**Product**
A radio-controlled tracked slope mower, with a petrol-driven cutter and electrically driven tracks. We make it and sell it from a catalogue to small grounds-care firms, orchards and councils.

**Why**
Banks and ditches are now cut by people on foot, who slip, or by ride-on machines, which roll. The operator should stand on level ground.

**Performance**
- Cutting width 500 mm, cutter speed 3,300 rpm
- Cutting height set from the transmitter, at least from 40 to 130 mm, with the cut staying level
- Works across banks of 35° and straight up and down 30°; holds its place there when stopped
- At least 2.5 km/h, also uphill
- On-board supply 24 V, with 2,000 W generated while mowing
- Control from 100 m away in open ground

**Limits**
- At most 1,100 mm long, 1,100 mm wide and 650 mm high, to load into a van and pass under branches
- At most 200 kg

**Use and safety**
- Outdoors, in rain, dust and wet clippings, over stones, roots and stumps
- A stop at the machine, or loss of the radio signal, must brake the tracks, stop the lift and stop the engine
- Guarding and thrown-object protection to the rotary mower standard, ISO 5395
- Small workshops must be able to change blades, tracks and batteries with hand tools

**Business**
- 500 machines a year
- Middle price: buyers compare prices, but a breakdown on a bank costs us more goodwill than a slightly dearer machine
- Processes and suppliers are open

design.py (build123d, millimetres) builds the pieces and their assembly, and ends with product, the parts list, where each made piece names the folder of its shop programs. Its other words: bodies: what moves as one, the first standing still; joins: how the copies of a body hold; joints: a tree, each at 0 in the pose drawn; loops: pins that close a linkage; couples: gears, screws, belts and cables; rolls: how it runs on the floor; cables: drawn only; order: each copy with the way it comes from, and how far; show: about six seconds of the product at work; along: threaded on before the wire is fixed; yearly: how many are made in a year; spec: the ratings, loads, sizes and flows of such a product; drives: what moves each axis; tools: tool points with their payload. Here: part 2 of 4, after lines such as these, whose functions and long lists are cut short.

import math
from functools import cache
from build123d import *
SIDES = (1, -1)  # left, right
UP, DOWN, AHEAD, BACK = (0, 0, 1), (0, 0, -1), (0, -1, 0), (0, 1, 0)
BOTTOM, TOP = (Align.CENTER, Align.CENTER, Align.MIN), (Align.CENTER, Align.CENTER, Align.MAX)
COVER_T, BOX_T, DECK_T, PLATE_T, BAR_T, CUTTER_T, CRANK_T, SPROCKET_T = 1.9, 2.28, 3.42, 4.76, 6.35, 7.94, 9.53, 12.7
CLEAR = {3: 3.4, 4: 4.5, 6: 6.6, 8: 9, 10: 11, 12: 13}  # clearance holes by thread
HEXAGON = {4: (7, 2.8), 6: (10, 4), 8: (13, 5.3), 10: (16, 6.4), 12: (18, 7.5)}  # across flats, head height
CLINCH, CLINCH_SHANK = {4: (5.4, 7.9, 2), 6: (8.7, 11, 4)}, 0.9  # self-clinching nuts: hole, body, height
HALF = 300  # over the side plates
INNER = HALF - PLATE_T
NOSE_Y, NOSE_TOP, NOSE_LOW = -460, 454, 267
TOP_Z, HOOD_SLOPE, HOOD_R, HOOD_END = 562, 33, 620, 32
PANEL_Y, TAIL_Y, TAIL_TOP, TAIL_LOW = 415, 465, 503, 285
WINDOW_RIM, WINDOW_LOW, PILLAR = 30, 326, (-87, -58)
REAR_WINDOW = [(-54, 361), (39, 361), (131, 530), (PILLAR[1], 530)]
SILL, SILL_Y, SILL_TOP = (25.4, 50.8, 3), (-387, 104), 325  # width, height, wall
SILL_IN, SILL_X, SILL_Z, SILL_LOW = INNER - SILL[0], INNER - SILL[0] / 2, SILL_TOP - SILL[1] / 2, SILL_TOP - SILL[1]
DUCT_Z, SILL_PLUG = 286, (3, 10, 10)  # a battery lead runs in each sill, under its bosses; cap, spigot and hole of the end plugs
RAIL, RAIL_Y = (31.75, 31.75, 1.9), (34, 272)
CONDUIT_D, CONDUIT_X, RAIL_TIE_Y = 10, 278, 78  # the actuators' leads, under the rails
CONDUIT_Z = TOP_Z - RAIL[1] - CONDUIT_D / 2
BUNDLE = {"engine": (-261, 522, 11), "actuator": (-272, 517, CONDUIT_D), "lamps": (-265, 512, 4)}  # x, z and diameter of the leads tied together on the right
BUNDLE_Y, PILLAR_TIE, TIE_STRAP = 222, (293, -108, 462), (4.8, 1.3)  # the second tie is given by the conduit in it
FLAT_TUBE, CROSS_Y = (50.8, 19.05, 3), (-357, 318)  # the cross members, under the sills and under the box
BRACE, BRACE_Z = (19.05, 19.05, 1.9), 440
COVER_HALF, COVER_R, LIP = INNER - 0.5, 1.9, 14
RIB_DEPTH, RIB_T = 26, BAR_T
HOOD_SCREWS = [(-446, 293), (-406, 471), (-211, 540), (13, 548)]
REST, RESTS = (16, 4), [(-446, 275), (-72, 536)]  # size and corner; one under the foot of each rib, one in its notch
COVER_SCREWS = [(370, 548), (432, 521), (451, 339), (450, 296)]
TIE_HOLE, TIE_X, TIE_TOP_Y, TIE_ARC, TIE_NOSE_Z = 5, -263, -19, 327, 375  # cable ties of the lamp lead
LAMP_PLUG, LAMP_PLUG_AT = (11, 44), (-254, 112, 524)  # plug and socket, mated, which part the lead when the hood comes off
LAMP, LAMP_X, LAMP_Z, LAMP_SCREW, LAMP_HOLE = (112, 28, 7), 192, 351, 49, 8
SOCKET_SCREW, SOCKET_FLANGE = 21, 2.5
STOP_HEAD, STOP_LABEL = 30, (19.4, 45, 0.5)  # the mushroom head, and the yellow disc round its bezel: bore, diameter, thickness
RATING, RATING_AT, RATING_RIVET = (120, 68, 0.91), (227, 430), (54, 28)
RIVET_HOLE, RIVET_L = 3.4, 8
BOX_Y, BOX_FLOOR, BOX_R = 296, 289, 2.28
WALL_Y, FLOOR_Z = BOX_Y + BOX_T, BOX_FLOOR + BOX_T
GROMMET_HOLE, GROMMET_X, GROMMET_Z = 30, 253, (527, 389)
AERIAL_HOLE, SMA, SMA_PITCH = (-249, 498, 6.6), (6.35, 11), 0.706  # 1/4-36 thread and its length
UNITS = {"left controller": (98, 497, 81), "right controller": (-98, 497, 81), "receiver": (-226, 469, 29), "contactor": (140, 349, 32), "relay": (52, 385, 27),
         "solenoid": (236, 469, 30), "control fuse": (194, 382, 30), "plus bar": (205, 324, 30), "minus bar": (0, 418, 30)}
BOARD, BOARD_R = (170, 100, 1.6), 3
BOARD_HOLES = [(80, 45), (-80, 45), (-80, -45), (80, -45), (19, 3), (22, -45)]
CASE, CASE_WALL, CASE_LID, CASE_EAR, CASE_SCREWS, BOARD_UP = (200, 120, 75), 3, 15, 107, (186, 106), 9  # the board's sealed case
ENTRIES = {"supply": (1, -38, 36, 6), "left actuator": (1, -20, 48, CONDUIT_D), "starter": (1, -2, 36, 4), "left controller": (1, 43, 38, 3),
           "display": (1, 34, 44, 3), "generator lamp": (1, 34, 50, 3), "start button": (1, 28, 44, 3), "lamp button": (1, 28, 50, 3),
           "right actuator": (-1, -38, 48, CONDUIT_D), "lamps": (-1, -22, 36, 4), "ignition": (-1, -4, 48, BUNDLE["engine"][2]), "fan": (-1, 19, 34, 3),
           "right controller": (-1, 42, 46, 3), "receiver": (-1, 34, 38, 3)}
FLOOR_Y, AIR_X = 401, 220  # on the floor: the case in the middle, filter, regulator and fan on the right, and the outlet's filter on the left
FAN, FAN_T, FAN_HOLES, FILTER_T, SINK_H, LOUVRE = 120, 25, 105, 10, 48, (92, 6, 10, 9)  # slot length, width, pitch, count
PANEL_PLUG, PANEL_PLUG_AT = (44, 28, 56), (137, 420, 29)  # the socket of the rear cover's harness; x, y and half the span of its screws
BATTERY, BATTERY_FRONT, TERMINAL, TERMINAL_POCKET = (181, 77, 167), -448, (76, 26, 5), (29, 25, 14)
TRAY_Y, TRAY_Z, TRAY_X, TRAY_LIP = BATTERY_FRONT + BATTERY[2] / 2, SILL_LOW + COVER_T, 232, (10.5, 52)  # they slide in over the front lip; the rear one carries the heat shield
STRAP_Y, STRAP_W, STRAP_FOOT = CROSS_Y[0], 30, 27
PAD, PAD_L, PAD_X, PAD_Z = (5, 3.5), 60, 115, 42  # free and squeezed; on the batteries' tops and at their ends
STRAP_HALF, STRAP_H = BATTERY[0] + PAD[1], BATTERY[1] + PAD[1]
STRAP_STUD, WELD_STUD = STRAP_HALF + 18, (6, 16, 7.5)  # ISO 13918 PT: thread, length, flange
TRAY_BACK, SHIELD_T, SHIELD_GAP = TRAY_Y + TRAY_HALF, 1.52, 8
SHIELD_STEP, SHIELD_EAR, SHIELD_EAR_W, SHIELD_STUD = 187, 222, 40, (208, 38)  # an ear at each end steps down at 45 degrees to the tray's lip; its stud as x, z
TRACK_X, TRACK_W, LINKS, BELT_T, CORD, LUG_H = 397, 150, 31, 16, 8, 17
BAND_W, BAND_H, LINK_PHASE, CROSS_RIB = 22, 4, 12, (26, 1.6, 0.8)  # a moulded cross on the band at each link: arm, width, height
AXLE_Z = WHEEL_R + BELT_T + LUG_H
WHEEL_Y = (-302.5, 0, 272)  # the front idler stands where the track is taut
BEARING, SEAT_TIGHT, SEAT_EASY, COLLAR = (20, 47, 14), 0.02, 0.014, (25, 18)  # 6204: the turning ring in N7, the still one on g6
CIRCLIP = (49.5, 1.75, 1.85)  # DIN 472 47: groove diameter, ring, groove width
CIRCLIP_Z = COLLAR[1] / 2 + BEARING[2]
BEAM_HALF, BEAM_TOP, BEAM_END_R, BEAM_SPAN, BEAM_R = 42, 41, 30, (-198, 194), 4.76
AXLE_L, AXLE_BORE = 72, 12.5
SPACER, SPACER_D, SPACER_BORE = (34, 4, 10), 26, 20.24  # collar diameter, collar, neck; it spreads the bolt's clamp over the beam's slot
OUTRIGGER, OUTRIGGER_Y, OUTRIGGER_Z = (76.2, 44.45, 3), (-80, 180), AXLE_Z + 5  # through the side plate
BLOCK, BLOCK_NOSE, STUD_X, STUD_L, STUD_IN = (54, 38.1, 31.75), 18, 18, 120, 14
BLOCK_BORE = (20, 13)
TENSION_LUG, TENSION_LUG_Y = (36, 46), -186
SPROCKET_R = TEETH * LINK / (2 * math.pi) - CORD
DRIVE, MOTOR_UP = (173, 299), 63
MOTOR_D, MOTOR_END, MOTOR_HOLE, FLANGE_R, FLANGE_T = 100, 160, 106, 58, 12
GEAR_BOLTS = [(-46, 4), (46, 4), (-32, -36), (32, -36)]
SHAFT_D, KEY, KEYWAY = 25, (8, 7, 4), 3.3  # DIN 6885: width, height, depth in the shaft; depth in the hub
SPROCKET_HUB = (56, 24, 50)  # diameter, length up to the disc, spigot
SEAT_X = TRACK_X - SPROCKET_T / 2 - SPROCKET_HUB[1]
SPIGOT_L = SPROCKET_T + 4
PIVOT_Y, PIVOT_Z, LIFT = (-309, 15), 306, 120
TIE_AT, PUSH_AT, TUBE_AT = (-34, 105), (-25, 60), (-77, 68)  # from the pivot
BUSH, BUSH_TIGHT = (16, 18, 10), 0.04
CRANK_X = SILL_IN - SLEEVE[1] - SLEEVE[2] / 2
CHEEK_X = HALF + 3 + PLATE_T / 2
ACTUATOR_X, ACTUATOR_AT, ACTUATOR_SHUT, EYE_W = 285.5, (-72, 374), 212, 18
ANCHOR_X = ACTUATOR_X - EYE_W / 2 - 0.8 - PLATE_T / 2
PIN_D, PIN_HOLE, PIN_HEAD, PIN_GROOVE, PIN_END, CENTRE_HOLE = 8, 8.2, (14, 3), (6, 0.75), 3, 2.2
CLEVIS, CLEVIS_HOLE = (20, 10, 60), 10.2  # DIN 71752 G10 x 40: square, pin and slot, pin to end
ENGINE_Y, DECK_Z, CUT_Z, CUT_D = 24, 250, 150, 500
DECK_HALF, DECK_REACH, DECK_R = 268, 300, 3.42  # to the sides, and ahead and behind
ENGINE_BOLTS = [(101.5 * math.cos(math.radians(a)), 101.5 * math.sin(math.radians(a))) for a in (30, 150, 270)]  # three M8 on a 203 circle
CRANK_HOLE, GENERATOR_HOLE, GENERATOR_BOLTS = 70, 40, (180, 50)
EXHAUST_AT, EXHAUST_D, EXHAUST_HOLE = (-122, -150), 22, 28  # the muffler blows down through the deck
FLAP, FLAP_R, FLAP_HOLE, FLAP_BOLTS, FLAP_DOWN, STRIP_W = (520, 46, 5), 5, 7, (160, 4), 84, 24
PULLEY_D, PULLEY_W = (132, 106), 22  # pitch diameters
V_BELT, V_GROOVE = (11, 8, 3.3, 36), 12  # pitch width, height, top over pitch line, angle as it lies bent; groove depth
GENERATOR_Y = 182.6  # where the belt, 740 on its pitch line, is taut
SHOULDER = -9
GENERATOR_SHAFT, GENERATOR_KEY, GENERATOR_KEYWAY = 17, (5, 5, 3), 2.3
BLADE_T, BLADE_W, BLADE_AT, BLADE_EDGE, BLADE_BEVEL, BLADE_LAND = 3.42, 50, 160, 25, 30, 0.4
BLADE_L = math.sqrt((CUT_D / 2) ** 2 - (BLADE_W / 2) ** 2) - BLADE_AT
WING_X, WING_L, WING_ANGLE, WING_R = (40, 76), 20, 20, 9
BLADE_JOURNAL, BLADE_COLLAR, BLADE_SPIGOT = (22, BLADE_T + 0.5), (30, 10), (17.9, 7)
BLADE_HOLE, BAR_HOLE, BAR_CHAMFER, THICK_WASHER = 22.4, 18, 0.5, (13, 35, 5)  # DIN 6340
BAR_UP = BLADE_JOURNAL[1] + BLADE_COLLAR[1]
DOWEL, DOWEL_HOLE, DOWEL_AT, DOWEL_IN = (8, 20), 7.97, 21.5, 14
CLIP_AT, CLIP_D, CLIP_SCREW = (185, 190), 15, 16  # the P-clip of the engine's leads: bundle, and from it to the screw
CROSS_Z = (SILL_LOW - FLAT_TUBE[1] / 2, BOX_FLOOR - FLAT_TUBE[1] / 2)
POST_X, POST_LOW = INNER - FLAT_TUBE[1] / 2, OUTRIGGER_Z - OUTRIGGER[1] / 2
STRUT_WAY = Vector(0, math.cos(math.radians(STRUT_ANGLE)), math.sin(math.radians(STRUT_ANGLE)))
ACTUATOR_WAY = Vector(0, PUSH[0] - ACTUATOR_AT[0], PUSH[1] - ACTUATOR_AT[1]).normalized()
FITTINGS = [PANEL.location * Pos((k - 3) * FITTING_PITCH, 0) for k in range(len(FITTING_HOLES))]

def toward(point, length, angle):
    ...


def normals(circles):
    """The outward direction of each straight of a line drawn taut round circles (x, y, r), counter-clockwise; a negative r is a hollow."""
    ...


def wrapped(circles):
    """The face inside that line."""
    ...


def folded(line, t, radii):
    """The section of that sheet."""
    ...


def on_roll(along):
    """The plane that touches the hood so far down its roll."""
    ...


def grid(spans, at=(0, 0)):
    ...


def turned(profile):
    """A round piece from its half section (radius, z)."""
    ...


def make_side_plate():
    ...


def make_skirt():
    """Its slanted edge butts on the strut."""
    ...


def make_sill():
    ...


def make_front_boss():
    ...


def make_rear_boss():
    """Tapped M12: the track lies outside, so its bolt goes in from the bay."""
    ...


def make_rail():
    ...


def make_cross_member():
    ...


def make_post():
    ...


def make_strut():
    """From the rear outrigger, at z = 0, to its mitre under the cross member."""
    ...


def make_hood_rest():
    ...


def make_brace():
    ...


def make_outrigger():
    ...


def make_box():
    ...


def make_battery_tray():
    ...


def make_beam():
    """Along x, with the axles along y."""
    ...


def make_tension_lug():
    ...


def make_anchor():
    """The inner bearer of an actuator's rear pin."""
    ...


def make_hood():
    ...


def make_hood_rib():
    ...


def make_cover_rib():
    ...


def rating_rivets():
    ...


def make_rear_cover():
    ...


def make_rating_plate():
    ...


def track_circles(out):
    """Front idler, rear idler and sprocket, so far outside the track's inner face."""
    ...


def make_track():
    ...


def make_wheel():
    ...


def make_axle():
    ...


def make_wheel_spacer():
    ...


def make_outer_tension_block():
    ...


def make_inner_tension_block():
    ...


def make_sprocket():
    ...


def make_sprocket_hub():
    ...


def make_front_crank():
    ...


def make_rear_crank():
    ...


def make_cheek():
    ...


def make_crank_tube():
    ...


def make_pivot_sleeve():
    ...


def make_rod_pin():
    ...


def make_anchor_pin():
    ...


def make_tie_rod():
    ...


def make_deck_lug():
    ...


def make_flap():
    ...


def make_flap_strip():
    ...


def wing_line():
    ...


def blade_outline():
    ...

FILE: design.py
def make_blade():
    """It cuts toward -y, and lifts the grass with the wing behind."""
    outline = blade_outline()
    with BuildPart() as blade:
        extrude(outline, amount=BLADE_T)
        with BuildSketch(Plane.YZ.offset(WING_X[0])):
            add(folded(wing_line(), BLADE_T, [WING_R]))
        extrude(amount=WING_X[1] - WING_X[0])
        with BuildSketch(Plane.YZ.offset(BLADE_EDGE)):
            with Locations((-BLADE_W / 2, BLADE_LAND)):
                Polygon((0, 0), (BLADE_T / math.tan(math.radians(BLADE_BEVEL)), BLADE_T), (0, BLADE_T), align=None)
        extrude(amount=BLADE_L, mode=Mode.SUBTRACT)
    return blade.part


def blade_sleeve_outside():
    """From the washer under the blade up to the spigot in the bar."""
    journal, collar, spigot, end = BLADE_JOURNAL[0] / 2, BLADE_COLLAR[0] / 2, BLADE_SPIGOT[0] / 2, BAR_UP + BLADE_SPIGOT[1]
    return [(journal - 0.3, 0), (journal, 0.3), (journal, BLADE_JOURNAL[1]), (collar, BLADE_JOURNAL[1]), (collar, BAR_UP), (spigot, BAR_UP), (spigot, end - 0.5), (spigot - 0.5, end)]


def make_blade_sleeve():
    outside = blade_sleeve_outside()
    with BuildPart() as piece:
        with BuildSketch(Plane.XZ) as section:
            Polygon(*outside, (AXLE_BORE / 2, outside[-1][1]), (AXLE_BORE / 2, 0), align=None)
            fillet([v for v in section.vertices() if any(math.dist((v.X, v.Y), outside[k]) < 0.01 for k in (2, 5))], 0.5)
        revolve(axis=Axis.Z)
    return piece.part


def make_control_board():
    with BuildPart() as board:
        with BuildSketch():
            RectangleRounded(*BOARD[:2], BOARD_R)
            with Locations(*BOARD_HOLES):
                Circle(3.2 / 2, mode=Mode.SUBTRACT)
        extrude(amount=BOARD[2])
    return board.part


# ---------------------------------------------------------------- bought units

def key_seat(d, key, length, middle):
    """The keyway in a shaft along z, toward +x."""
    with BuildPart() as seat:
        with BuildSketch(Plane.YZ.offset(d / 2 - key[2])):
            with Locations((0, middle)):
                SlotOverall(length, key[0], rotation=90)
        extrude(amount=d)
    return seat.part


def make_gear_case():
    """On the side plate's outer face, about the output, with the motor toward +y."""
    nose = SEAT_X - HALF - 3
    with BuildPart() as case:
        with BuildSketch():
            add(wrapped([(0, 0, FLANGE_R + 2), (0, MOTOR_UP, FLANGE_R)]))
        extrude(amount=FLANGE_T)
        chamfer(case.edges().group_by(Axis.Z)[-1], 2)
        with Locations((0, MOTOR_UP, FLANGE_T)):
            Cylinder(FLANGE_R - 14, 2, align=BOTTOM)
            with PolarLocations(FLANGE_R - 8, 3, start_angle=20, angular_range=140, endpoint=True):
                Cylinder(4.5, 4, align=BOTTOM)
        with Locations((0, MOTOR_UP, 0)):
            Cylinder(MOTOR_HOLE / 2 - 0.4, PLATE_T, align=TOP)
        Cylinder(54, nose - 14, align=BOTTOM)
        Cylinder(32, nose, align=BOTTOM)
        with Locations((0, 0, 20)):
            Cylinder(15.03, nose, align=BOTTOM, mode=Mode.SUBTRACT)
        with Locations(*GEAR_BOLTS):
            Cylinder(8 / 2, 14, align=BOTTOM, mode=Mode.SUBTRACT)
    return case.part


def make_track_motor():
    with BuildPart() as motor:
        with Locations((0, MOTOR_UP, -PLATE_T)):
            Cylinder(MOTOR_D / 2, INNER - MOTOR_END - 28, align=TOP)
    return motor.part


def make_track_brake():
    with BuildPart() as brake:
        with Locations((0, MOTOR_UP, MOTOR_END - HALF)):
            Cylinder(MOTOR_D / 2 + 2, 28, align=BOTTOM)
            chamfer(brake.edges().group_by(Axis.Z)[0], 3)
            with PolarLocations(34, 8):
                Box(18, 12, 4, align=BOTTOM, mode=Mode.SUBTRACT)
    return brake.part


SHAFT_END = SEAT_X - HALF + SPROCKET_HUB[1] + SPIGOT_L - 2
SPROCKET_KEY_AT = SEAT_X - HALF + 19


def make_gear_shaft():
    seat, r = SEAT_X - HALF, SHAFT_D / 2 - 0.01
    blank = turned([(0, 20), (15, 20), (15, seat), (r, seat), (r, SHAFT_END - 1), (r - 1, SHAFT_END), (6, SHAFT_END), (6, SHAFT_END - 26), (0, SHAFT_END - 26)])
    slot = key_seat(SHAFT_D, KEY, 32, SPROCKET_KEY_AT)
    with BuildPart() as shaft:
        add(blank)
        add(slot, mode=Mode.SUBTRACT)
    return shaft.part


GEARBOX, ACTUATOR_MOTOR, TUBE_END = (19, 50), 38, 171


def make_actuator_housing():
    """About its rear pin, which lies along x; the rod runs along z, and the motor lies toward +y."""
    with BuildPart() as housing:
        with BuildSketch(Plane.XY.offset(GEARBOX[0])):
            with Locations((0, ACTUATOR_MOTOR / 2)):
                RectangleRounded(40, ACTUATOR_MOTOR + 40, 15)
        extrude(amount=GEARBOX[1] - GEARBOX[0])
        fillet(housing.edges().group_by(Axis.Z)[0], 3)
        with BuildSketch(Plane.XY.offset(GEARBOX[1])):
            RectangleRounded(32, 34, 9)
            with GridLocations(32, 14, 2, 2):
                Circle(1.5, mode=Mode.SUBTRACT)
        extrude(amount=TUBE_END - GEARBOX[1] - 6)
        with BuildSketch(Plane.XY.offset(TUBE_END - 6)):
            RectangleRounded(34, 36, 9)
        extrude(amount=6)
        with BuildSketch(Plane.YZ):
            Circle(10)
            Rectangle(20, GEARBOX[0], align=(Align.CENTER, Align.MIN))
            Circle(PIN_HOLE / 2, mode=Mode.SUBTRACT)
        extrude(amount=EYE_W / 2, both=True)
        with Locations((0, 0, GEARBOX[0] + 5)):
            Cylinder(10.05, TUBE_END, align=BOTTOM, mode=Mode.SUBTRACT)
    return housing.part


def make_actuator_motor():
    with BuildPart() as motor:
        with Locations((0, ACTUATOR_MOTOR, GEARBOX[1])):
            Cylinder(19, 72, align=BOTTOM)
            fillet(motor.edges().group_by(Axis.Z)[-1], 3)
            Cylinder(6, 75, align=BOTTOM)
    return motor.part


def make_actuator_rod():
    """About its pin."""
    with BuildPart() as rod:
        with Locations((0, 0, 11)):
            Cylinder(10, ACTUATOR_SHUT - GEARBOX[0] + 6, align=TOP)
        chamfer(rod.edges().group_by(Axis.Z)[-1], 2)
        Cylinder(PIN_HOLE / 2, 30, rotation=(0, 90, 0), mode=Mode.SUBTRACT)
    return rod.part


CASE_TOP, SHROUD_TOP, CRANK_END = 150, 214, -75
CRANK_KEY_AT = SHOULDER - 28
MUFFLER, MUFFLER_UP, MUFFLER_R = (84, 116, 92), 40, 16
EXHAUST_PORT, EXHAUST_PORT_AT = (24, 46, 36), (-59, -144, 98)  # from the cylinder into the muffler
MUFFLER_GUARD_T, MUFFLER_GAP, MUFFLER_GUARD_PLAY = 0.8, 8, 1  # the play is to the cylinder's fins and over the port


def make_engine_block():
    """On its mounting face, about the crankshaft, with the cylinder toward -y."""
    with BuildPart() as block:
        with Locations(*ENGINE_BOLTS):
            Cylinder(13, 40, align=BOTTOM)
        with Locations((0, 0, 8)):
            Cylinder(100, 42, align=BOTTOM)  # sump
        Cylinder(30, 8, align=BOTTOM)
        with BuildSketch(Plane.XY.offset(50)):
            RectangleRounded(184, 184, 50)
        extrude(amount=CASE_TOP - 50)
        with BuildSketch(Plane.XZ.offset(80)):
            with Locations((0, 98)):
                RectangleRounded(84, 84, 25)
        extrude(amount=132)  # cylinder, head and rocker cover
        fillet(block.edges().group_by(Axis.Y)[0], 16)
        with Locations(*[(0, -100 - 11 * k, 98) for k in range(8)]):
            Box(118, 4, 100)
        with Locations((112, 30, 52)):
            Cylinder(28, CASE_TOP - 52, align=BOTTOM)  # starter
        with Locations(*ENGINE_BOLTS):
            Cylinder(8 / 2, 20, align=BOTTOM, mode=Mode.SUBTRACT)
        Cylinder(17.53, 120, align=BOTTOM, mode=Mode.SUBTRACT)
    return block.part


def shroud_plan(inset):
    with BuildSketch() as plan:
        Polygon((85 - inset, -180 + inset), (148 - inset, 0), (148 - inset, 176 - inset), (inset - 148, 176 - inset), (inset - 148, 0), (inset - 85, -180 + inset), align=None)
        fillet(plan.vertices(), 58 - inset)
    return plan.sketch


def make_engine_shroud():
    """Fan cowl and fuel tank."""
    with BuildPart() as shroud:
        for z, inset in ((CASE_TOP, 0), (CASE_TOP + 34, 0), (SHROUD_TOP - 10, 6), (SHROUD_TOP, 22)):
            with BuildSketch(Plane.XY.offset(z)):
                add(shroud_plan(inset))
        loft(ruled=True)
        with BuildSketch(Plane.XY.offset(CASE_TOP)):
            with Locations((0, 135)):
                RectangleRounded(250, 76, 36)
        extrude(amount=-36, taper=8)
    return shroud.part


def make_recoil_starter():
    with BuildPart() as recoil:
        with BuildSketch(Plane.XZ):
            Polygon((0, SHROUD_TOP), (94, SHROUD_TOP), (90, SHROUD_TOP + 20), (72, SHROUD_TOP + 31), (36, SHROUD_TOP + 31), (34, SHROUD_TOP + 34), (0, SHROUD_TOP + 34), align=None)
        revolve(axis=Axis.Z)
        with Locations((0, 0, SHROUD_TOP + 22)):
            with PolarLocations(66, 18):
                Box(44, 7, 12, align=BOTTOM, mode=Mode.SUBTRACT)  # air inlets
        with Locations(Location((-42, 72, SHROUD_TOP + 20), (0, 0, 128))):
            Box(26, 30, 40)  # rope guide
            with Locations((34, 0, 14)):
                Box(50, 15, 14)
            with BuildSketch(Location((-42, 72, SHROUD_TOP + 25), (0, 0, 128)) * Pos(62, 0)):
                SlotOverall(104, 24, rotation=90)
        extrude(amount=18)  # handle
    return recoil.part


def make_fuel_cap():
    with BuildPart() as cap:
        with Locations((96, 122, SHROUD_TOP)):
            Cylinder(22, 14, align=BOTTOM)
            with Locations((0, 0, 14)):
                Cylinder(30, 26, align=BOTTOM)
                fillet(cap.edges().group_by(Axis.Z)[-1], 3)
                with PolarLocations(31, 16):
                    Cylinder(2.5, 20, align=BOTTOM, mode=Mode.SUBTRACT)
    return cap.part


def make_air_cleaner():
    with BuildPart() as cleaner:
        with Locations((140, -135, 55)):
            Box(62, 130, 92, align=BOTTOM)
        fillet(cleaner.edges(), 14)
        with Locations((59, -133, 98)):
            Box(52, 46, 50, align=(Align.MIN, Align.CENTER, Align.CENTER))  # carburettor
    return cleaner.part


def make_muffler():
    with BuildPart() as muffler:
        with Locations((*EXHAUST_AT, MUFFLER_UP)):
            Box(*MUFFLER, align=BOTTOM)
        fillet(muffler.edges(), MUFFLER_R)
        with Locations(EXHAUST_PORT_AT):
            Box(*EXHAUST_PORT, align=(Align.MAX, Align.CENTER, Align.CENTER))
        with Locations((*EXHAUST_AT, -12)):
            Cylinder(EXHAUST_D / 2, 56, align=BOTTOM)  # tail pipe
            Cylinder(EXHAUST_D / 2 - 1.5, 70, align=BOTTOM, mode=Mode.SUBTRACT)
    return muffler.part


def make_muffler_guard():
    """The engine's own, of aluminised steel: a cup over muffler and port. The cylinder's cooling air enters round the port, and leaves below and by the slots."""
    width, length, height = MUFFLER
    port_x, port_y, port_z = EXHAUST_PORT_AT
    side, low = EXHAUST_AT[0] - width / 2, MUFFLER_UP - MUFFLER_GAP
    inner = port_x - MUFFLER_GUARD_PLAY - MUFFLER_GUARD_T
    with BuildPart() as guard:
        for wall, mode in ((MUFFLER_GUARD_T, Mode.ADD), (0, Mode.SUBTRACT)):
            out = MUFFLER_GAP + wall
            with BuildPart(mode=mode) as skin:
                with Locations((inner + wall, EXHAUST_AT[1], low)):
                    Box(inner + wall - side + out, length + 2 * out, MUFFLER_GAP + height + out, align=(Align.MAX, Align.CENTER, Align.MIN))
                fillet(skin.edges() - skin.edges().group_by(Axis.Z)[0], MUFFLER_R + out)
        with Locations((port_x, port_y, low)):
            Box(EXHAUST_PORT[0], EXHAUST_PORT[1] + 2 * MUFFLER_GAP, port_z + EXHAUST_PORT[2] / 2 + MUFFLER_GUARD_PLAY - low,
                align=(Align.MAX, Align.CENTER, Align.MIN), mode=Mode.SUBTRACT)
        face = Plane((side, EXHAUST_AT[1], MUFFLER_UP + height / 2), x_dir=BACK, z_dir=(1, 0, 0))
        with Locations(face):
            with GridLocations(0, 56, 1, 2):
                Cylinder(6, MUFFLER_GAP, align=TOP)  # the feet by which it is screwed to the muffler
        with BuildSketch(face.offset(-MUFFLER_GAP)):
            with Locations((10, 0)):
                with GridLocations(0, 11, 1, 3):
                    SlotOverall(70, 6)
        extrude(amount=-MUFFLER_GUARD_T, mode=Mode.SUBTRACT)
    return guard.part


def keyed_shaft(journal, top, d, end, thread, key, key_length, key_at):
    r = d / 2 - 0.01
    blank = turned([(0, top), (journal / 2, top), (journal / 2, SHOULDER), (r, SHOULDER), (r, end + 1), (r - 1, end), (thread / 2, end), (thread / 2, end + 2.6 * thread), (0, end + 2.6 * thread)])
    slot = key_seat(d, key, key_length, key_at)
    with BuildPart() as shaft:
        add(blank)
        add(slot, mode=Mode.SUBTRACT)
    return shaft.part


def make_crankshaft():
    return keyed_shaft(35, 120, SHAFT_D, CRANK_END, 10, KEY, 50, CRANK_KEY_AT)


GENERATOR_END, GENERATOR_KEY_AT, GENERATOR_H = SHOULDER - PULLEY_W + 2, SHOULDER - 10, 92
DRUM = (66, 22, 44)  # the magnet rotor: diameter, from, length
TERMINAL_BOX = (-66, 34, 77)  # the middle of its top


def make_generator():
    with BuildPart() as generator:
        with BuildSketch():
            RectangleRounded(GENERATOR_BOLTS[0] + 26, GENERATOR_BOLTS[1] + 26, 13)
            Circle(66)
        extrude(amount=14)
        Cylinder(62, GENERATOR_H, align=BOTTOM)
        chamfer(generator.edges().group_by(Axis.Z)[-1], 6)
        with Locations((0, 0, GENERATOR_H)):
            with PolarLocations(38, 16):
                Box(28, 5, 5, align=TOP, mode=Mode.SUBTRACT)  # cooling slots
        with Locations(TERMINAL_BOX):
            Box(38, 30, 30, align=TOP)
        with GridLocations(*GENERATOR_BOLTS, 2, 2):
            Cylinder(8 / 2, 14, align=BOTTOM, mode=Mode.SUBTRACT)
        Cylinder(12.53, 80, align=BOTTOM, mode=Mode.SUBTRACT)
        with Locations((0, 0, DRUM[1] - 0.1)):
            Cylinder(DRUM[0] / 2 + 0.5, DRUM[2] + 0.2, align=BOTTOM, mode=Mode.SUBTRACT)
    return generator.part


def make_generator_rotor():
    shaft = keyed_shaft(25, 79, GENERATOR_SHAFT, GENERATOR_END, 8, GENERATOR_KEY, 16, GENERATOR_KEY_AT)
    with BuildPart() as rotor:
        add(shaft)
        with Locations((0, 0, DRUM[1])):
            Cylinder(DRUM[0] / 2, DRUM[2], align=BOTTOM)
    return rotor.part


def make_v_belt():
    width, height, over, angle = V_BELT
    circles = [(0, 0, PULLEY_D[0] / 2), (0, GENERATOR_Y, PULLEY_D[1] / 2)]
    way, slope = normals(circles)[0], math.tan(math.radians(angle / 2))
    top, low = width / 2 + over * slope, width / 2 + (over - height) * slope
    out = (math.cos(way), math.sin(way), 0)
    with BuildPart() as belt:
        with BuildSketch(Plane((*toward((0, 0), PULLEY_D[0] / 2, way), 0), x_dir=out, z_dir=Vector(out).cross(Vector(UP)))):
            Polygon((over, -top), (over, top), (over - height, low), (over - height, -low), align=None)
        sweep(path=wrapped(circles).outer_wire())
    return belt.part


def make_lamp():
    with BuildPart() as lamp:
        with BuildSketch():
            RectangleRounded(*LAMP[:2], 9)
        extrude(amount=LAMP[2])
        fillet(lamp.edges().group_by(Axis.Z)[-1], 2)
        with GridLocations(2 * LAMP_SCREW, 0, 2, 1):
            Cylinder(CLEAR[4] / 2, LAMP[2], align=BOTTOM, mode=Mode.SUBTRACT)
            with Locations((0, 0, LAMP[2] - 2)):
                Cylinder(4.3, 2, align=BOTTOM, mode=Mode.SUBTRACT)
    return lamp.part


def make_lamp_reflector():
    with BuildPart() as reflector:
        with BuildSketch(Plane.XY.offset(LAMP[2])):
            SlotOverall(82, 18)
        extrude(amount=3)
        with Locations((0, 0, LAMP[2] + 0.5)):
            with GridLocations(12.5, 0, 6, 1):
                Cone(2, 5.5, 2.5, align=BOTTOM, mode=Mode.SUBTRACT)
    return reflector.part


def make_lamp_lens():
    with BuildPart() as lens:
        with BuildSketch(Plane.XY.offset(LAMP[2])):
            SlotOverall(87, 23)
        extrude(amount=6)
        fillet(lens.edges().group_by(Axis.Z)[-1], 3.5)
        with BuildSketch(Plane.XY.offset(LAMP[2])):
            SlotOverall(82, 18)
        extrude(amount=3, mode=Mode.SUBTRACT)
    return lens.part


FITTING_BACK = 30


def fitting(d, head, height, face):
    """A round panel fitting with a bezel, a raised face and a threaded body."""
    return turned([(0, -FITTING_BACK), (d / 2, -FITTING_BACK), (d / 2, 0), (head / 2, 0), (head / 2, height - 1), (head / 2 - 1, height), (face / 2 + 0.6, height),
                   (face / 2 + 0.6, height - 0.8), (face / 2, height - 0.8), (face / 2, height + 0.5), (0, height + 0.8)])


def make_battery_display():
    return fitting(22, 30, 13, 22)


def make_generator_lamp():
    return fitting(16, 19, 3, 12)


def make_push_button():
    return fitting(16, 19, 2.5, 12)


def make_stop_button():
    """A mushroom head on a 16 mm panel fitting."""
    r = STOP_HEAD / 2
    return turned([(0, -FITTING_BACK), (8, -FITTING_BACK), (8, 0), (9.5, 0), (9.5, 10), (r - 1, 10), (r, 12), (r, 19), (r - 4, 23), (0, 25)])


def make_panel_antenna():
    return turned([(0, -FITTING_BACK), (8, -FITTING_BACK), (8, 0), (10, 0), (9.4, 1.6), (6, 2.6), (0, 3)])


def make_charging_socket():
    body = fitting(22, 29, 11, 20)
    with BuildPart() as socket:
        add(body)
        with BuildSketch():
            for s in SIDES:
                add(wrapped([(0, 0, 15), (s * SOCKET_SCREW, 0, 6)]))
            with GridLocations(2 * SOCKET_SCREW, 0, 2, 1):
                Circle(CLEAR[3] / 2, mode=Mode.SUBTRACT)
        extrude(amount=SOCKET_FLANGE)
        with Locations((0, 0, 8)):
            Box(12, 38, 5)  # tab of its cap
        with Locations((0, 16, 8)):
            Cylinder(3.5, 22, rotation=(0, 90, 0))  # its hinge
    return socket.part

def make_battery():
    """Standing, with its terminals sunk in two corners of the top."""
    with BuildPart() as battery:
        Box(*BATTERY, align=BOTTOM)
        fillet(battery.edges().filter_by(Axis.Z), 2.5)
        with Locations(*[(s * TERMINAL[0], TERMINAL[1], BATTERY[2] - TERMINAL_POCKET[2]) for s in SIDES]):
            Box(*TERMINAL_POCKET, align=BOTTOM, mode=Mode.SUBTRACT)
            Cylinder(TERMINAL[2], TERMINAL_POCKET[2] - 2, align=BOTTOM)
    return battery.part


EAR_T = 3


def unit_base(span, width):
    """The foot of an electric unit, with its two screw holes."""
    with BuildPart() as base:
        with BuildSketch():
            RectangleRounded(2 * span + 14, width, 4)
            with GridLocations(2 * span, 0, 2, 1):
                Circle(CLEAR[4] / 2 + 0.25, mode=Mode.SUBTRACT)
        extrude(amount=EAR_T)
    return base.part


def make_motor_controller():
    base = unit_base(UNITS["left controller"][2], 40)
    with BuildPart() as controller:
        add(base)
        Box(140, 76, 42, align=BOTTOM)
        with Locations((0, 0, 42)):
            with GridLocations(0, 9, 1, 8):
                Box(140, 4, 5, align=TOP, mode=Mode.SUBTRACT)  # fins
        with Locations(*[(x, -41, 20) for x in (-54, -18, 18, 54)]):
            Cylinder(8, 6, rotation=(90, 0, 0))  # plugs
    return controller.part


def make_receiver():
    base = unit_base(UNITS["receiver"][2], 16)
    with BuildPart() as receiver:
        add(base)
        Box(46, 28, 15, align=BOTTOM)
    return receiver.part


def make_regulator():
    """Its heat sink is a block of air passages, on which the fan stands."""
    with BuildPart() as regulator:
        with BuildSketch():
            RectangleRounded(FAN, FAN, 5)
            with GridLocations(6.8, 0, 14, 1):
                Rectangle(4.8, 92, mode=Mode.SUBTRACT)
            with GridLocations(FAN_HOLES, FAN_HOLES, 2, 2):
                Circle(4 / 2, mode=Mode.SUBTRACT)
        extrude(amount=SINK_H)
    return regulator.part


def make_air_filter():
    with BuildPart() as frame:
        with BuildSketch():
            RectangleRounded(FAN, FAN, 5)
            RectangleRounded(98, 98, 6, mode=Mode.SUBTRACT)
            with GridLocations(FAN_HOLES, FAN_HOLES, 2, 2):
                Circle(CLEAR[4] / 2, mode=Mode.SUBTRACT)
        extrude(amount=FILTER_T)
        with Locations((0, 0, FILTER_T)):
            with GridLocations(33, 0, 2, 1):
                Box(3, FAN, 2, align=TOP)
    return frame.part


def make_filter_mat():
    with BuildPart() as mat:
        with BuildSketch():
            RectangleRounded(98, 98, 6)
        extrude(amount=FILTER_T - 2)
    return mat.part


def stud_unit(span, size):
    """A switch, fuse or bus bar with two studs on its face."""
    base = unit_base(span, 20)
    with BuildPart() as unit:
        add(base)
        Box(*size, align=BOTTOM)
        fillet(unit.edges().filter_by(Axis.Z).group_by(SortBy.LENGTH)[-1], 8)
        with Locations(*[(s * (size[0] / 2 - 10), 0, size[2]) for s in SIDES]):
            Cylinder(6, 8, align=BOTTOM)
    return unit.part


STUD_UNITS = {"contactor": (50, 44, 36), "relay": (42, 28, 26), "solenoid": (46, 40, 36), "control fuse": (46, 22, 16), "plus bar": (48, 24, 36), "minus bar": (48, 24, 14)}
FUSE_BODY, PLUG_H = (41, 26, 18), 32


def case_shell(height, screw):
    """The base or the lid of the board's case, open upward, with a post in each corner."""
    with BuildPart() as shell:
        with BuildSketch():
            RectangleRounded(*CASE[:2], 7)
        extrude(amount=height)
        with BuildSketch(Plane.XY.offset(CASE_WALL)):
            Rectangle(CASE[0] - 2 * CASE_WALL, CASE[1] - 2 * CASE_WALL)
            with GridLocations(CASE_SCREWS[0] + 8, CASE_SCREWS[1] + 8, 2, 2):
                RectangleRounded(19, 19, 5, mode=Mode.SUBTRACT)
        extrude(amount=height, mode=Mode.SUBTRACT)
        with Locations(*[(x, y, height) for x, y in grid(CASE_SCREWS)]):
            Cylinder(screw / 2, CASE_LID, align=TOP, mode=Mode.SUBTRACT)
    return shell.part


def make_board_case():
    shell, flange = case_shell(CASE[2] - CASE_LID, 4), unit_base(CASE_EAR, 30)
    with BuildPart() as case:
        add(shell)
        add(flange)
        with Locations(*[(-x, -y, BOARD_UP) for x, y in BOARD_HOLES]):
            Cylinder(3, BOARD_UP, align=TOP)
            Cylinder(3 / 2, 6, align=TOP, mode=Mode.SUBTRACT)
        for s, lane, height, d in ENTRIES.values():
            with Locations((s * CASE[0] / 2, lane, height)):
                Cylinder(d / 2 + 0.05, 4 * CASE_WALL, rotation=(0, 90, 0), mode=Mode.SUBTRACT)
    return case.part


def make_case_lid():
    return case_shell(CASE_LID, CLEAR[4])


def make_panel_plug():
    """The socket's housing with the plug latched on its top."""
    base = unit_base(PANEL_PLUG_AT[2], 20)
    with BuildPart() as plug:
        add(base)
        with BuildSketch():
            RectangleRounded(*PANEL_PLUG[:2], 3)
        extrude(amount=PANEL_PLUG[2])
        Cylinder(12, PANEL_PLUG[2] + PLUG_H, align=BOTTOM)
        chamfer(plug.edges().group_by(Axis.Z)[-1], 4)
    return plug.part


def make_sill_plug():
    """A ribbed plug in the tube's end, pierced for the battery lead; the sill's upper side is toward +y."""
    (width, height, wall), (cap, spigot, hole) = SILL, SILL_PLUG
    with BuildPart() as plug:
        with BuildSketch():
            RectangleRounded(width - 0.4, height - 0.4, 2 * wall)
        extrude(amount=cap)
        with BuildSketch():
            RectangleRounded(width - 2 * wall + 0.04, height - 2 * wall + 0.04, wall)
            RectangleRounded(width - 4 * wall, height - 4 * wall, 1, mode=Mode.SUBTRACT)
        extrude(amount=-spigot)
        with Locations((0, DUCT_Z - SILL_Z)):
            Cylinder(hole / 2, 2 * spigot, mode=Mode.SUBTRACT)
    return plug.part


def make_fan():
    with BuildPart() as fan:
        with BuildSketch():
            RectangleRounded(FAN, FAN, 5)
            Circle(FAN / 2 - 2, mode=Mode.SUBTRACT)
            with GridLocations(FAN_HOLES, FAN_HOLES, 2, 2):
                Circle(CLEAR[4] / 2, mode=Mode.SUBTRACT)
        extrude(amount=FAN_T)
        with Locations((0, 0, FAN_T)):
            Cylinder(22, FAN_T - 2, align=TOP)
            with PolarLocations(40, 4):
                Box(38, 4, 3, align=TOP)
        with Locations((0, 0, 12)):
            with PolarLocations(37, 7):
                Box(36, 22, 1.2, rotation=(40, 0, 0))
    return fan.part


def make_antenna():
    r = SMA[0] / 2
    return turned([(0, -SMA[1]), (r, -SMA[1]), (r, 0), (5, 0), (5, 14), (3.5, 44), (2.5, 46), (0, 46)])


def make_battery_pad():
    with BuildPart() as pad:
        Box(PAD_L, STRAP_W, PAD[0], align=TOP)
    return pad.part


def make_grommet():
    """Its 2 mm groove is spread by the bulkhead."""
    bore, hole, rim, flange = 24 / 2, GROMMET_HOLE / 2, 37 / 2, 2.2
    with BuildPart() as grommet:
        with BuildSketch(Plane.XZ) as section:
            Polygon((bore, -flange), (rim, -flange), (rim, 0), (hole, 0), (hole, BOX_T), (rim, BOX_T), (rim, BOX_T + flange), (bore, BOX_T + flange), align=None)
            fillet(section.vertices().group_by(Axis.X)[-1], 0.4 * flange)
        revolve(axis=Axis.Z)
    return grommet.part


P_CLIP_W, P_CLIP_T, P_CLIP_LINER, P_CLIP_BEND, P_CLIP_END = 15, 1, 1.8, 1.5, 23.5
P_CLIP_Z, P_CLIP_LEGS = CLIP_D / 2 + P_CLIP_LINER + P_CLIP_T, 2 * P_CLIP_T + 0.2  # to the bundle's axis, and over both legs


def make_p_clip_band():
    """Round a bundle along y, with its screw toward +x."""
    r, bend, upper = P_CLIP_Z - P_CLIP_T / 2, P_CLIP_BEND + P_CLIP_T / 2, P_CLIP_LEGS - P_CLIP_T / 2
    fall = math.degrees(math.asin((P_CLIP_Z - upper - bend) / (r + bend)))
    knee = (r + bend) * math.cos(math.radians(fall))
    with BuildPart() as band:
        with BuildLine(Plane.XZ) as path:
            Line((P_CLIP_END, P_CLIP_T / 2), (0, P_CLIP_T / 2))
            CenterArc((0, P_CLIP_Z), r, -90, -270 - fall)
            CenterArc((knee, upper + bend), bend, 180 - fall, 90 + fall)
            Line((knee, upper), (P_CLIP_END, upper))
        with BuildSketch(Plane((P_CLIP_END, 0, P_CLIP_T / 2), x_dir=(0, 1, 0), z_dir=(-1, 0, 0))):
            Rectangle(P_CLIP_W, P_CLIP_T)
        sweep(path=path.line)
        with Locations((CLIP_SCREW, 0)):
            Cylinder(6.4 / 2, 10, mode=Mode.SUBTRACT)
        fillet(band.edges().filter_by(Axis.Z).group_by(Axis.X)[-1], 0.4 * P_CLIP_W)
    return band.part


def make_p_clip_liner():
    with BuildPart() as liner:
        with BuildSketch(Plane.YZ) as channel:
            with Locations((0, (P_CLIP_T + P_CLIP_LINER - 0.8) / 2)):
                Rectangle(P_CLIP_W + 2.4, P_CLIP_T + P_CLIP_LINER + 0.8)
            with Locations((0, P_CLIP_T / 2)):
                Rectangle(P_CLIP_W + 0.1, P_CLIP_T + 0.1, mode=Mode.SUBTRACT)
            with Locations((0, -0.5)):
                Rectangle(P_CLIP_W - 4, 1.2, mode=Mode.SUBTRACT)
        extrude(amount=7.08)
        revolve(channel.sketch, axis=Axis((0, 0, P_CLIP_Z), BACK), revolution_arc=292)
        split(bisect_by=Plane.XY)
    return liner.part


TIE_DROP = COVER_T + 5  # from the hood's skin to the lead


def make_push_tie():
    """A cable tie on a barbed stem, about its hole in the hood's skin, round a lead along y."""
    stem = TIE_HOLE / 2 - 0.1
    barbed = turned([(0, -COVER_T - 2), (5, -COVER_T - 1.2), (5, -COVER_T), (stem, -COVER_T), (stem, 0), (stem + 0.6, 0), (1.2, 3), (0, 3)])
    with BuildPart() as tie:
        add(barbed)
        with Locations(Location((0, 0, -TIE_DROP), (90, 0, 0))):
            Cylinder(3.5, 4.8)
            Cylinder(2.05, 4.8, mode=Mode.SUBTRACT)
    return tie.part


def cable_tie(bundle, head):
    """Drawn taut round circles (x, z, r) that run along y."""
    with BuildPart() as tie:
        with BuildSketch(Plane.XZ):
            add(wrapped([(x, z, r + TIE_STRAP[1]) for x, z, r in bundle]))
            add(wrapped(bundle), mode=Mode.SUBTRACT)
        extrude(amount=TIE_STRAP[0] / 2, both=True)
        with Locations((head[0], 0, head[1])):
            Box(5.6, 7.9, 8, align=(Align.MIN, Align.CENTER, Align.CENTER))
    return tie.part


def make_rail_tie():
    """Round the right rail, the side plate above its window and the conduit."""
    corner, strap = 2 * RAIL[2], TIE_STRAP[1]
    inner = RAIL[0] - INNER - corner
    bundle = [(-HALF, TOP_Z, 0.02), (-HALF, REAR_WINDOW[-1][1], 0.02), (-CONDUIT_X, CONDUIT_Z, CONDUIT_D / 2), (inner, TOP_Z - RAIL[1] + corner, corner + 0.02), (inner, TOP_Z - corner, corner + 0.02)]
    return cable_tie(bundle, (inner + corner + strap / 2, TOP_Z - RAIL[1] + 2 * corner))


def make_bundle_tie():
    x, z, d = BUNDLE["engine"]
    return cable_tie([(x, z, d / 2 + 0.02) for x, z, d in BUNDLE.values()], (x + d / 2 + TIE_STRAP[1] / 2, z))


def make_pillar_tie():
    """Round the left window's pillar and the conduit."""
    (low_y, low_z), (high_y, high_z) = REAR_WINDOW[0], REAR_WINDOW[-1]
    rear = high_y + (low_y - high_y) * (high_z - PILLAR_TIE[2] + TIE_STRAP[0] / 2) / (high_z - low_z)
    corners = [(HALF, PILLAR[0]), (HALF, rear), (INNER, rear)]
    return cable_tie([(*at, 0.02) for at in corners] + [(*PILLAR_TIE[:2], CONDUIT_D / 2 + 0.8)], (HALF + TIE_STRAP[1] / 2, rear - 6))


def make_clevis():
    """About its pin, which lies along x; the thread runs along z."""
    square, slot, reach = CLEVIS
    with BuildPart() as clevis:
        with Locations((0, 0, -12)):
            Box(square, square, reach - 2, align=BOTTOM)
        chamfer(clevis.edges().group_by(Axis.Z)[0].filter_by(Axis.X), 5)
        with Locations((0, 0, reach)):
            Cylinder(9, 14, align=TOP)
        Box(slot + 0.2, square, 2 * (reach - square), mode=Mode.SUBTRACT)
        Cylinder(slot / 2 + 0.03, square, rotation=(0, 90, 0), mode=Mode.SUBTRACT)
        Cylinder(10 / 2, reach, align=BOTTOM, mode=Mode.SUBTRACT)
    return clevis.part


def make_clevis_pin():
    grip = CLEVIS[0] + 0.3
    return turned([(0, -2.5), (7, -2.5), (7, 0), (5, 0), (5, grip), (4, grip), (4, grip + 1.05), (5, grip + 1.05), (5, grip + 3), (4.4, grip + 3.6), (0, grip + 3.6)])


# ---------------------------------------------------------------- standard parts

@cache
def make_bolt(d, length):
    flats, head = HEXAGON[d]
    with BuildPart() as bolt:
        with BuildSketch():
            RegularPolygon(flats / 2, 6, major_radius=False)
        extrude(amount=head)
        Cone(flats / 2 + 1.7 * head, flats / 2 - 0.2, head, align=BOTTOM, mode=Mode.INTERSECT)
        Cylinder(d / 2, length, align=TOP)
    return bolt.part


def make_cap_screw(d, length):
    with BuildPart() as screw:
        Cylinder(0.75 * d, d, align=BOTTOM)
        Cylinder(d / 2, length, align=TOP)
        with BuildSketch(Plane.XY.offset(d)):
            RegularPolygon(5 * d / 12, 6, major_radius=False)
        extrude(amount=-0.55 * d, mode=Mode.SUBTRACT)
    return screw.part


def make_button_screw(d, length):
    with BuildPart() as screw:
        Cylinder(0.875 * d, 0.55 * d, align=BOTTOM)
        fillet(screw.edges().group_by(Axis.Z)[-1], 0.42 * d)
        Cylinder(d / 2, length, align=TOP)
        with BuildSketch(Plane.XY.offset(0.55 * d)):
            RegularPolygon(4, 6, major_radius=False)
        extrude(amount=-0.35 * d, mode=Mode.SUBTRACT)
    return screw.part


@cache
def make_pan_screw(d, length):
    head, height = {3: (5.6, 2.4), 4: (8, 3.1)}[d]
    with BuildPart() as screw:
        Cylinder(head / 2, height, align=BOTTOM)
        fillet(screw.edges().group_by(Axis.Z)[-1], height / 2)
        Cylinder(d / 2, length, align=TOP)
        with BuildSketch(Plane.XY.offset(height)):
            Rectangle(d, d / 4)
            Rectangle(d / 4, d)
        extrude(amount=-0.55 * height, mode=Mode.SUBTRACT)
    return screw.part


@cache
def make_nut(d, height, collar=0, flats=None):
    flats = flats or HEXAGON[d][0]
    with BuildPart() as nut:
        with BuildSketch():
            RegularPolygon(flats / 2, 6, major_radius=False)
        extrude(amount=height)
        if collar:
            Cylinder(0.47 * flats, height + collar, align=BOTTOM)
        Cylinder(d / 2, height + collar, align=BOTTOM, mode=Mode.SUBTRACT)
    return nut.part


@cache
def make_clinch_nut(d):
    hole, body, height = CLINCH[d]
    return turned([(d / 2, -CLINCH_SHANK), (hole / 2, -CLINCH_SHANK), (hole / 2, 0), (body / 2, 0), (body / 2, height), (d / 2, height)])


@cache
def make_ring(bore, outside, length):
    """A washer, bush, bearing ring or standoff."""
    return turned([(bore / 2, 0), (outside / 2, 0), (outside / 2, length), (bore / 2, length)])


def make_weld_stud():
    d, length, flange = WELD_STUD
    return turned([(0, 0), (flange / 2, 0), (flange / 2, 1), (d / 2, 1), (d / 2, length), (0, length)])


def make_round(d, length, align=BOTTOM):
    """A dowel, stud or plug."""
    with BuildPart() as rod:
        Cylinder(d / 2, length, align=align)
        chamfer(rod.edges().filter_by(GeomType.CIRCLE), 0.6)
    return rod.part


def make_open_ring(bore, outside, thick, gap):
    """A circlip or E-clip, open toward +x."""
    with BuildPart() as ring:
        with BuildSketch():
            Circle(outside / 2)
            Circle(bore / 2, mode=Mode.SUBTRACT)
            Rectangle(outside, gap, align=(Align.MIN, Align.CENTER), mode=Mode.SUBTRACT)
        extrude(amount=thick)
    return ring.part


def make_key(key, length):
    with BuildPart() as piece:
        with BuildSketch():
            SlotOverall(length, key[0])
        extrude(amount=key[1])
    return piece.part


def make_blind_rivet():
    grip = COVER_T + RATING[2]
    return turned([(0, 1.3), (2, 1.1), (3.35, 0.45), (3.35, 0), (1.6, 0), (1.6, -grip), (2.3, -grip - 0.1), (2.3, -grip - 1.5), (1.7, -RIVET_L), (0, -RIVET_L)])


# ---------------------------------------------------------------- places

def axial(point, way, x_dir=None):
    """A piece's origin at point, with its z along way."""
    return Plane(point, x_dir=x_dir or ((0, 1, 0) if abs(Vector(way).X) > 0.9 else (1, 0, 0)), z_dir=way).location


def across(x, y=0, z=0):
    """A plate drawn in side view."""
    return axial((x, y, z), (1, 0, 0))


def outward(s, x, y, z):
    """On side s, with z away from the middle and y up."""
    return axial((s * x, y, z), (s, 0, 0), (0, s, 0))


def inward(s, x, y, z):
    return axial((s * x, y, z), (-s, 0, 0), (0, -s, 0))


def on_wall(x, z, out=0):
    return axial((x, WALL_Y + out, z), BACK, (-1, 0, 0))


def on_floor(x=0, y=FLOOR_Y, z=0):
    return Location((x, y, FLOOR_Z + z))


def wall_unit(name):
    return on_wall(*UNITS[name][:2]) * stud_unit(UNITS[name][2], STUD_UNITS[name])


def on_deck(x=0, y=0, z=0, way=UP):
    return axial((x, ENGINE_Y + y, DECK_Z + z), way)


def in_keyway(d, key, middle):
    return axial((d / 2 - key[2], 0, middle), (1, 0, 0), UP)


def at_crank(y, offset):
    return y + offset[0], PIVOT_Z + offset[1]


def drive_shaft(s):
    """The output of a gearmotor, turned so that the sprocket's teeth lie in the track."""
    mesh = normals(track_circles(CORD))[1] + LINK_PHASE / (SPROCKET_R + CORD)
    return axial((s * HALF, *DRIVE), (s, 0, 0), (0, math.cos(mesh), math.sin(mesh)))


def actuator(s):
    return axial((s * ACTUATOR_X, *ACTUATOR_AT), ACTUATOR_WAY, (1, 0, 0))


WHEELS = [(s, y) for s in SIDES for y in WHEEL_Y]
FIXED_WHEELS = [(s, y) for s in SIDES for y in WHEEL_Y[1:]]
PIVOTS = [(s, y) for y in PIVOT_Y for s in SIDES]  # front left, front right, rear left, rear right
LEGS = [(s, face) for s in SIDES for face in (s, -s)]  # each beam's outer leg, then its inner
STUD_Y = WHEEL_Y[0] + BLOCK[0] - BLOCK_NOSE - STUD_IN
LAMPS = [axial((s * LAMP_X, NOSE_Y, LAMP_Z), AHEAD) for s in SIDES]
FLAPS = [axial((0, ENGINE_Y + s * DECK_REACH, DECK_Z - FLAP_DOWN), (0, s, 0), (-s, 0, 0)) for s in (-1, 1)]
BLADES = [on_deck(z=CUT_Z - DECK_Z) * Rot(0, 0, turn) * Pos(BLADE_AT, 0) for turn in (0, 180)]
PADS = [place for s in SIDES for place in (Location((s * PAD_X, STRAP_Y, TRAY_Z + STRAP_H)), axial((s * STRAP_HALF, STRAP_Y, TRAY_Z + PAD_Z), (s, 0, 0), UP))]
PUSH_TIES = [Location((TIE_X, TIE_TOP_Y, TOP_Z)), on_roll(TIE_ARC).location * Pos(-TIE_X, 0), axial((0, NOSE_Y, TIE_NOSE_Z), AHEAD, UP)]
SHIELD_STUDS = [axial((s * SHIELD_STUD[0], TRAY_BACK, SILL_LOW + SHIELD_STUD[1]), BACK) for s in SIDES]
FLIP = Rot(180, 0, 0)

if __name__ == "__main__":
    side_plate, skirt, sill, rail, outrigger, beam = make_side_plate(), make_skirt(), make_sill(), make_rail(), make_outrigger(), make_beam()
    tension_lug, anchor, hood_rib, cover_rib_, track, wheel, axle = make_tension_lug(), make_anchor(), make_hood_rib(), make_cover_rib(), make_track(), make_wheel(), make_axle()
    outer_block, inner_block, sprocket, sprocket_hub = make_outer_tension_block(), make_inner_tension_block(), make_sprocket(), make_sprocket_hub()
    front_crank, rear_crank, cheek, pivot_sleeve, tie_rod = make_front_crank(), make_rear_crank(), make_cheek(), make_pivot_sleeve(), make_tie_rod()
    rod_pin, anchor_pin, deck_lug, flap, flap_strip = make_rod_pin(), make_anchor_pin(), make_deck_lug(), make_flap(), make_flap_strip()
    blade, blade_sleeve, clevis, clevis_pin = make_blade(), make_blade_sleeve(), make_clevis(), make_clevis_pin()
    gear_case, track_motor, track_brake, gear_shaft = make_gear_case(), make_track_motor(), make_track_brake(), make_gear_shaft()
    actuator_housing, actuator_motor, actuator_rod = make_actuator_housing(), make_actuator_motor(), make_actuator_rod()
    lamp, lamp_reflector, lamp_lens, push_button = make_lamp(), make_lamp_reflector(), make_lamp_lens(), make_push_button()
    battery, controller, grommet, rivet = make_battery(), make_motor_controller(), make_grommet(), make_blind_rivet()
    circlip, pin_clip, clevis_clip = make_open_ring(40.7, *CIRCLIP[:2], 7.3), make_open_ring(6, 12, 0.7, 5.3), make_open_ring(8, 16, 1, 7)
    front_bolt, stud, dowel, sprocket_key = make_cap_screw(12, 130), make_round(10, STUD_L, TOP), make_round(*DOWEL), make_key(KEY, 32)
    bush, washer, lock_nut, pivot_bolt = make_ring(BUSH[0], BUSH[1] + BUSH_TIGHT, BUSH[2]), make_ring(13, 24, 2.5), make_nut(12, 10.8, 3.6), make_button_screw(12, 80)
    front_boss, rear_boss, push_tie, battery_pad = make_front_boss(), make_rear_boss(), make_push_tie(), make_battery_pad()
    weld_nut, small_lock_nut = make_nut(12, 10, flats=19), make_nut(6, 5.2, 1.8)
    cross_member, post, strut, hood_rest, wheel_spacer, sill_plug = make_cross_member(), make_post(), make_strut(), make_hood_rest(), make_wheel_spacer(), make_sill_plug()
    weld_stud, air_filter, filter_mat, thick_washer, small_washer = make_weld_stud(), make_air_filter(), make_filter_mat(), make_ring(*THICK_WASHER), make_ring(6.4, 12, 1.6)
    bearings = [outward(s, TRACK_X + x, y, AXLE_Z) for s, y in WHEELS for x in (-CIRCLIP_Z, COLLAR[1] / 2)]
    hub_end = SEAT_X + SPROCKET_HUB[1] + SPIGOT_L
    assembly = Compound(children=[
        *[across(s * (HALF - PLATE_T / 2)) * side_plate for s in SIDES],  # Side plate
        *[across(s * (INNER - DECK_T / 2)) * skirt for s in SIDES],  # Skirt
        *[axial((s * SILL_X, SILL_Y[0], SILL_Z), BACK) * sill for s in SIDES],  # Sill
        *[outward(s, SILL_IN, PIVOT_Y[0], PIVOT_Z) * front_boss for s in SIDES],  # Front boss
        *[outward(s, SILL_IN, PIVOT_Y[1], PIVOT_Z) * rear_boss for s in SIDES],  # Rear boss
        *[axial((s * (INNER - RAIL[0] / 2), RAIL_Y[0], TOP_Z - RAIL[1] / 2), BACK) * rail for s in SIDES],  # Rail
        *[across(-INNER, y, z) * cross_member for y, z in zip(CROSS_Y, CROSS_Z)],  # Cross member
        *[axial((s * POST_X, OUTRIGGER_Y[0], POST_LOW), UP, BACK) * post for s in SIDES],  # Post
        *[axial((s * POST_X, OUTRIGGER_Y[1], OUTRIGGER_Z), STRUT_WAY, (0, STRUT_WAY.Z, -STRUT_WAY.Y)) * strut for s in SIDES],  # Strut
        *[inward(s, INNER, *at) * hood_rest for s in SIDES for at in RESTS],  # Hood rest
        *[axial((s * SILL_X, y, SILL_Z), (0, way, 0), (-way, 0, 0)) * sill_plug for y, way in zip(SILL_Y, (-1, 1)) for s in SIDES],  # Sill plug
        across(-INNER, BOX_Y - BRACE[0] / 2, BRACE_Z) * make_brace(),  # Brace-1
        Location() * make_box(),  # Box-1
        Location((0, TRAY_Y, SILL_LOW)) * make_battery_tray(),  # Battery tray-1
        *[Location((s * STRAP_STUD, STRAP_Y, TRAY_Z)) * weld_stud for s in SIDES],  # Strap stud
        *[place * weld_stud for place in SHIELD_STUDS],  # Shield stud
        *[outward(s, INNER, y, OUTRIGGER_Z) * outrigger for s in SIDES for y in OUTRIGGER_Y],  # Outrigger
        *[Location((s * TRACK_X, 0, AXLE_Z), (0, 0, 90)) * beam for s in SIDES],  # Beam
        *[axial((s * TRACK_X + face * BEAM_HALF, TENSION_LUG_Y, AXLE_Z), BACK, (face, 0, 0)) * tension_lug for s, face in LEGS],  # Tension lug
        *[across(s * ANCHOR_X, *ACTUATOR_AT) * anchor for s in SIDES],  # Anchor
        *[inward(s, TRACK_X - BEAM_HALF, y, AXLE_Z) * weld_nut for s, y in FIXED_WHEELS],  # Weld nut
        Location() * make_hood(),  # Hood-1
        *[across(s * (COVER_HALF - RIB_T / 2)) * hood_rib for s in SIDES],  # Hood rib
        Location() * make_rear_cover(),  # Rear cover-1
        *[across(s * (COVER_HALF - RIB_T / 2)) * cover_rib_ for s in SIDES],  # Cover rib
        *[outward(s, HALF, *at) * make_bolt(6, 12) for at in HOOD_SCREWS + COVER_SCREWS for s in SIDES],  # Cover screw with nylon patch
        axial((RATING_AT[0], TAIL_Y, RATING_AT[1]), BACK) * make_rating_plate(),  # Rating plate-1
        *[axial((x, TAIL_Y + RATING[2], z), BACK) * rivet for x, z in rating_rivets()],  # Rivet
        *[place * lamp for place in LAMPS],  # Lamp
        *[place * lamp_reflector for place in LAMPS],  # Lamp reflector
        *[place * lamp_lens for place in LAMPS],  # Lamp lens
        *[place * Pos(s * LAMP_SCREW, 0, LAMP[2] - 2) * make_pan_screw(4, 14) for place in LAMPS for s in SIDES],  # Lamp screw
        *[place * Pos(s * LAMP_SCREW, 0, -COVER_T) * FLIP * make_nut(4, 3.2, 1.8) for place in LAMPS for s in SIDES],  # Lamp nut
        *[place * push_tie for place in PUSH_TIES],  # Push-in tie
        axial(LAMP_PLUG_AT, BACK) * make_round(*LAMP_PLUG, Align.CENTER),  # Lamp plug-1
        Location((0, RAIL_TIE_Y, 0)) * make_rail_tie(),  # Rail tie-1
        Location((0, BUNDLE_Y, 0)) * make_bundle_tie(),  # Bundle tie-1
        axial((0, 0, PILLAR_TIE[2]), BACK) * make_pillar_tie(),  # Pillar tie-1
        FITTINGS[0] * make_battery_display(),  # Battery display-1
        FITTINGS[1] * make_generator_lamp(),  # Generator lamp-1
        *[place * push_button for place in FITTINGS[2:4]],  # Push button
        FITTINGS[4] * make_panel_antenna(),  # Panel antenna-1
        FITTINGS[5] * make_ring(*STOP_LABEL),  # Stop label-1
        FITTINGS[5] * make_stop_button(),  # Stop button-1
        FITTINGS[6] * make_charging_socket(),  # Charging socket-1
        *[FITTINGS[k] * Pos(0, 0, -COVER_T) * FLIP * make_nut(16, 3, flats=19) for k in range(1, 6)],  # Small panel nut
        FITTINGS[0] * Pos(0, 0, -COVER_T) * FLIP * make_nut(22, 4, flats=27),  # Large panel nut-1
        *[FITTINGS[6] * Pos(s * SOCKET_SCREW, 0, SOCKET_FLANGE) * make_pan_screw(3, 10) for s in SIDES],  # Socket screw
        *[FITTINGS[6] * Pos(s * SOCKET_SCREW, 0, -COVER_T) * FLIP * make_nut(3, 2.4, 1.6, 5.5) for s in SIDES],  # Socket nut
        on_floor(*PANEL_PLUG_AT[:2]) * Rot(0, 0, 90) * make_panel_plug(),  # Panel plug-1
        *[Location((s * TRACK_X, 0, 0)) * track for s in SIDES],  # Track
        *[outward(s, TRACK_X, y, AXLE_Z) * wheel for s, y in WHEELS],  # Wheel
        *[outward(s, TRACK_X, y, AXLE_Z) * axle for s, y in WHEELS],  # Axle
        *[inward(face, face * s * TRACK_X + CIRCLIP_Z + sum(SPACER[1:]), y, AXLE_Z) * wheel_spacer for s, y in WHEELS for face in (s, -s)],  # Wheel spacer
        *[place * make_ring(BEARING[0], 28.6, BEARING[2]) for place in bearings],  # Bearing inner ring
        *[place * make_ring(28.7, BEARING[1], BEARING[2]) for place in bearings],  # Bearing outer ring
        *[outward(s, TRACK_X + CIRCLIP_Z + 0.05, y, AXLE_Z) * circlip for s, y in WHEELS],  # Circlip
        *[outward(s, TRACK_X + BEAM_HALF, y, AXLE_Z) * make_bolt(12, 100) for s, y in FIXED_WHEELS],  # Axle bolt
        *[axial((s * (TRACK_X + BEAM_HALF), WHEEL_Y[0], AXLE_Z), (s, 0, 0)) * outer_block for s in SIDES],  # Outer tension block
        *[axial((s * (TRACK_X - BEAM_HALF), WHEEL_Y[0], AXLE_Z), (-s, 0, 0)) * inner_block for s in SIDES],  # Inner tension block
        *[outward(s, TRACK_X + BEAM_HALF + BLOCK[2] - BLOCK_BORE[1], WHEEL_Y[0], AXLE_Z) * front_bolt for s in SIDES],  # Front axle bolt
        *[axial((s * TRACK_X + face * (BEAM_HALF + STUD_X), STUD_Y, AXLE_Z), AHEAD) * stud for s, face in LEGS],  # Tension stud

        *[axial((s * TRACK_X + face * (BEAM_HALF + STUD_X), TENSION_LUG_Y + way * CRANK_T / 2, AXLE_Z), (0, way, 0)) * make_nut(10, 8.4) for way in (-1, 1) for s, face in LEGS],  # Tension nut
        *[outward(s, HALF, *DRIVE) * gear_case for s in SIDES],  # Gear case
        *[outward(s, HALF, *DRIVE) * track_motor for s in SIDES],  # Track motor
        *[outward(s, HALF, *DRIVE) * track_brake for s in SIDES],  # Track brake
        *[drive_shaft(s) * gear_shaft for s in SIDES],  # Gear shaft
        *[inward(s, INNER, DRIVE[0] + y, DRIVE[1] + z) * make_bolt(8, 16) for s in SIDES for y, z in GEAR_BOLTS],  # Gearmotor bolt with thread lock
        *[drive_shaft(s) * in_keyway(SHAFT_D, KEY, SPROCKET_KEY_AT) * sprocket_key for s in SIDES],  # Sprocket key
        *[drive_shaft(s) * Pos(0, 0, SEAT_X - HALF) * sprocket_hub for s in SIDES],  # Sprocket hub
        *[drive_shaft(s) * Pos(0, 0, TRACK_X - HALF) * sprocket for s in SIDES],  # Sprocket
        *[outward(s, hub_end, *DRIVE) * thick_washer for s in SIDES],  # Sprocket washer
        *[outward(s, hub_end + THICK_WASHER[2], *DRIVE) * make_bolt(12, 30) for s in SIDES],  # Sprocket bolt with thread lock
        *[across(s * CRANK_X, PIVOT_Y[0], PIVOT_Z) * front_crank for s in SIDES],  # Front crank
        *[across(s * CRANK_X, PIVOT_Y[1], PIVOT_Z) * rear_crank for s in SIDES],  # Rear crank
        across(0, *at_crank(PIVOT_Y[0], TUBE_AT)) * make_crank_tube(),  # Crank tube-1
        *[across(s * CHEEK_X, PIVOT_Y[0], PIVOT_Z) * cheek for s in SIDES],  # Cheek
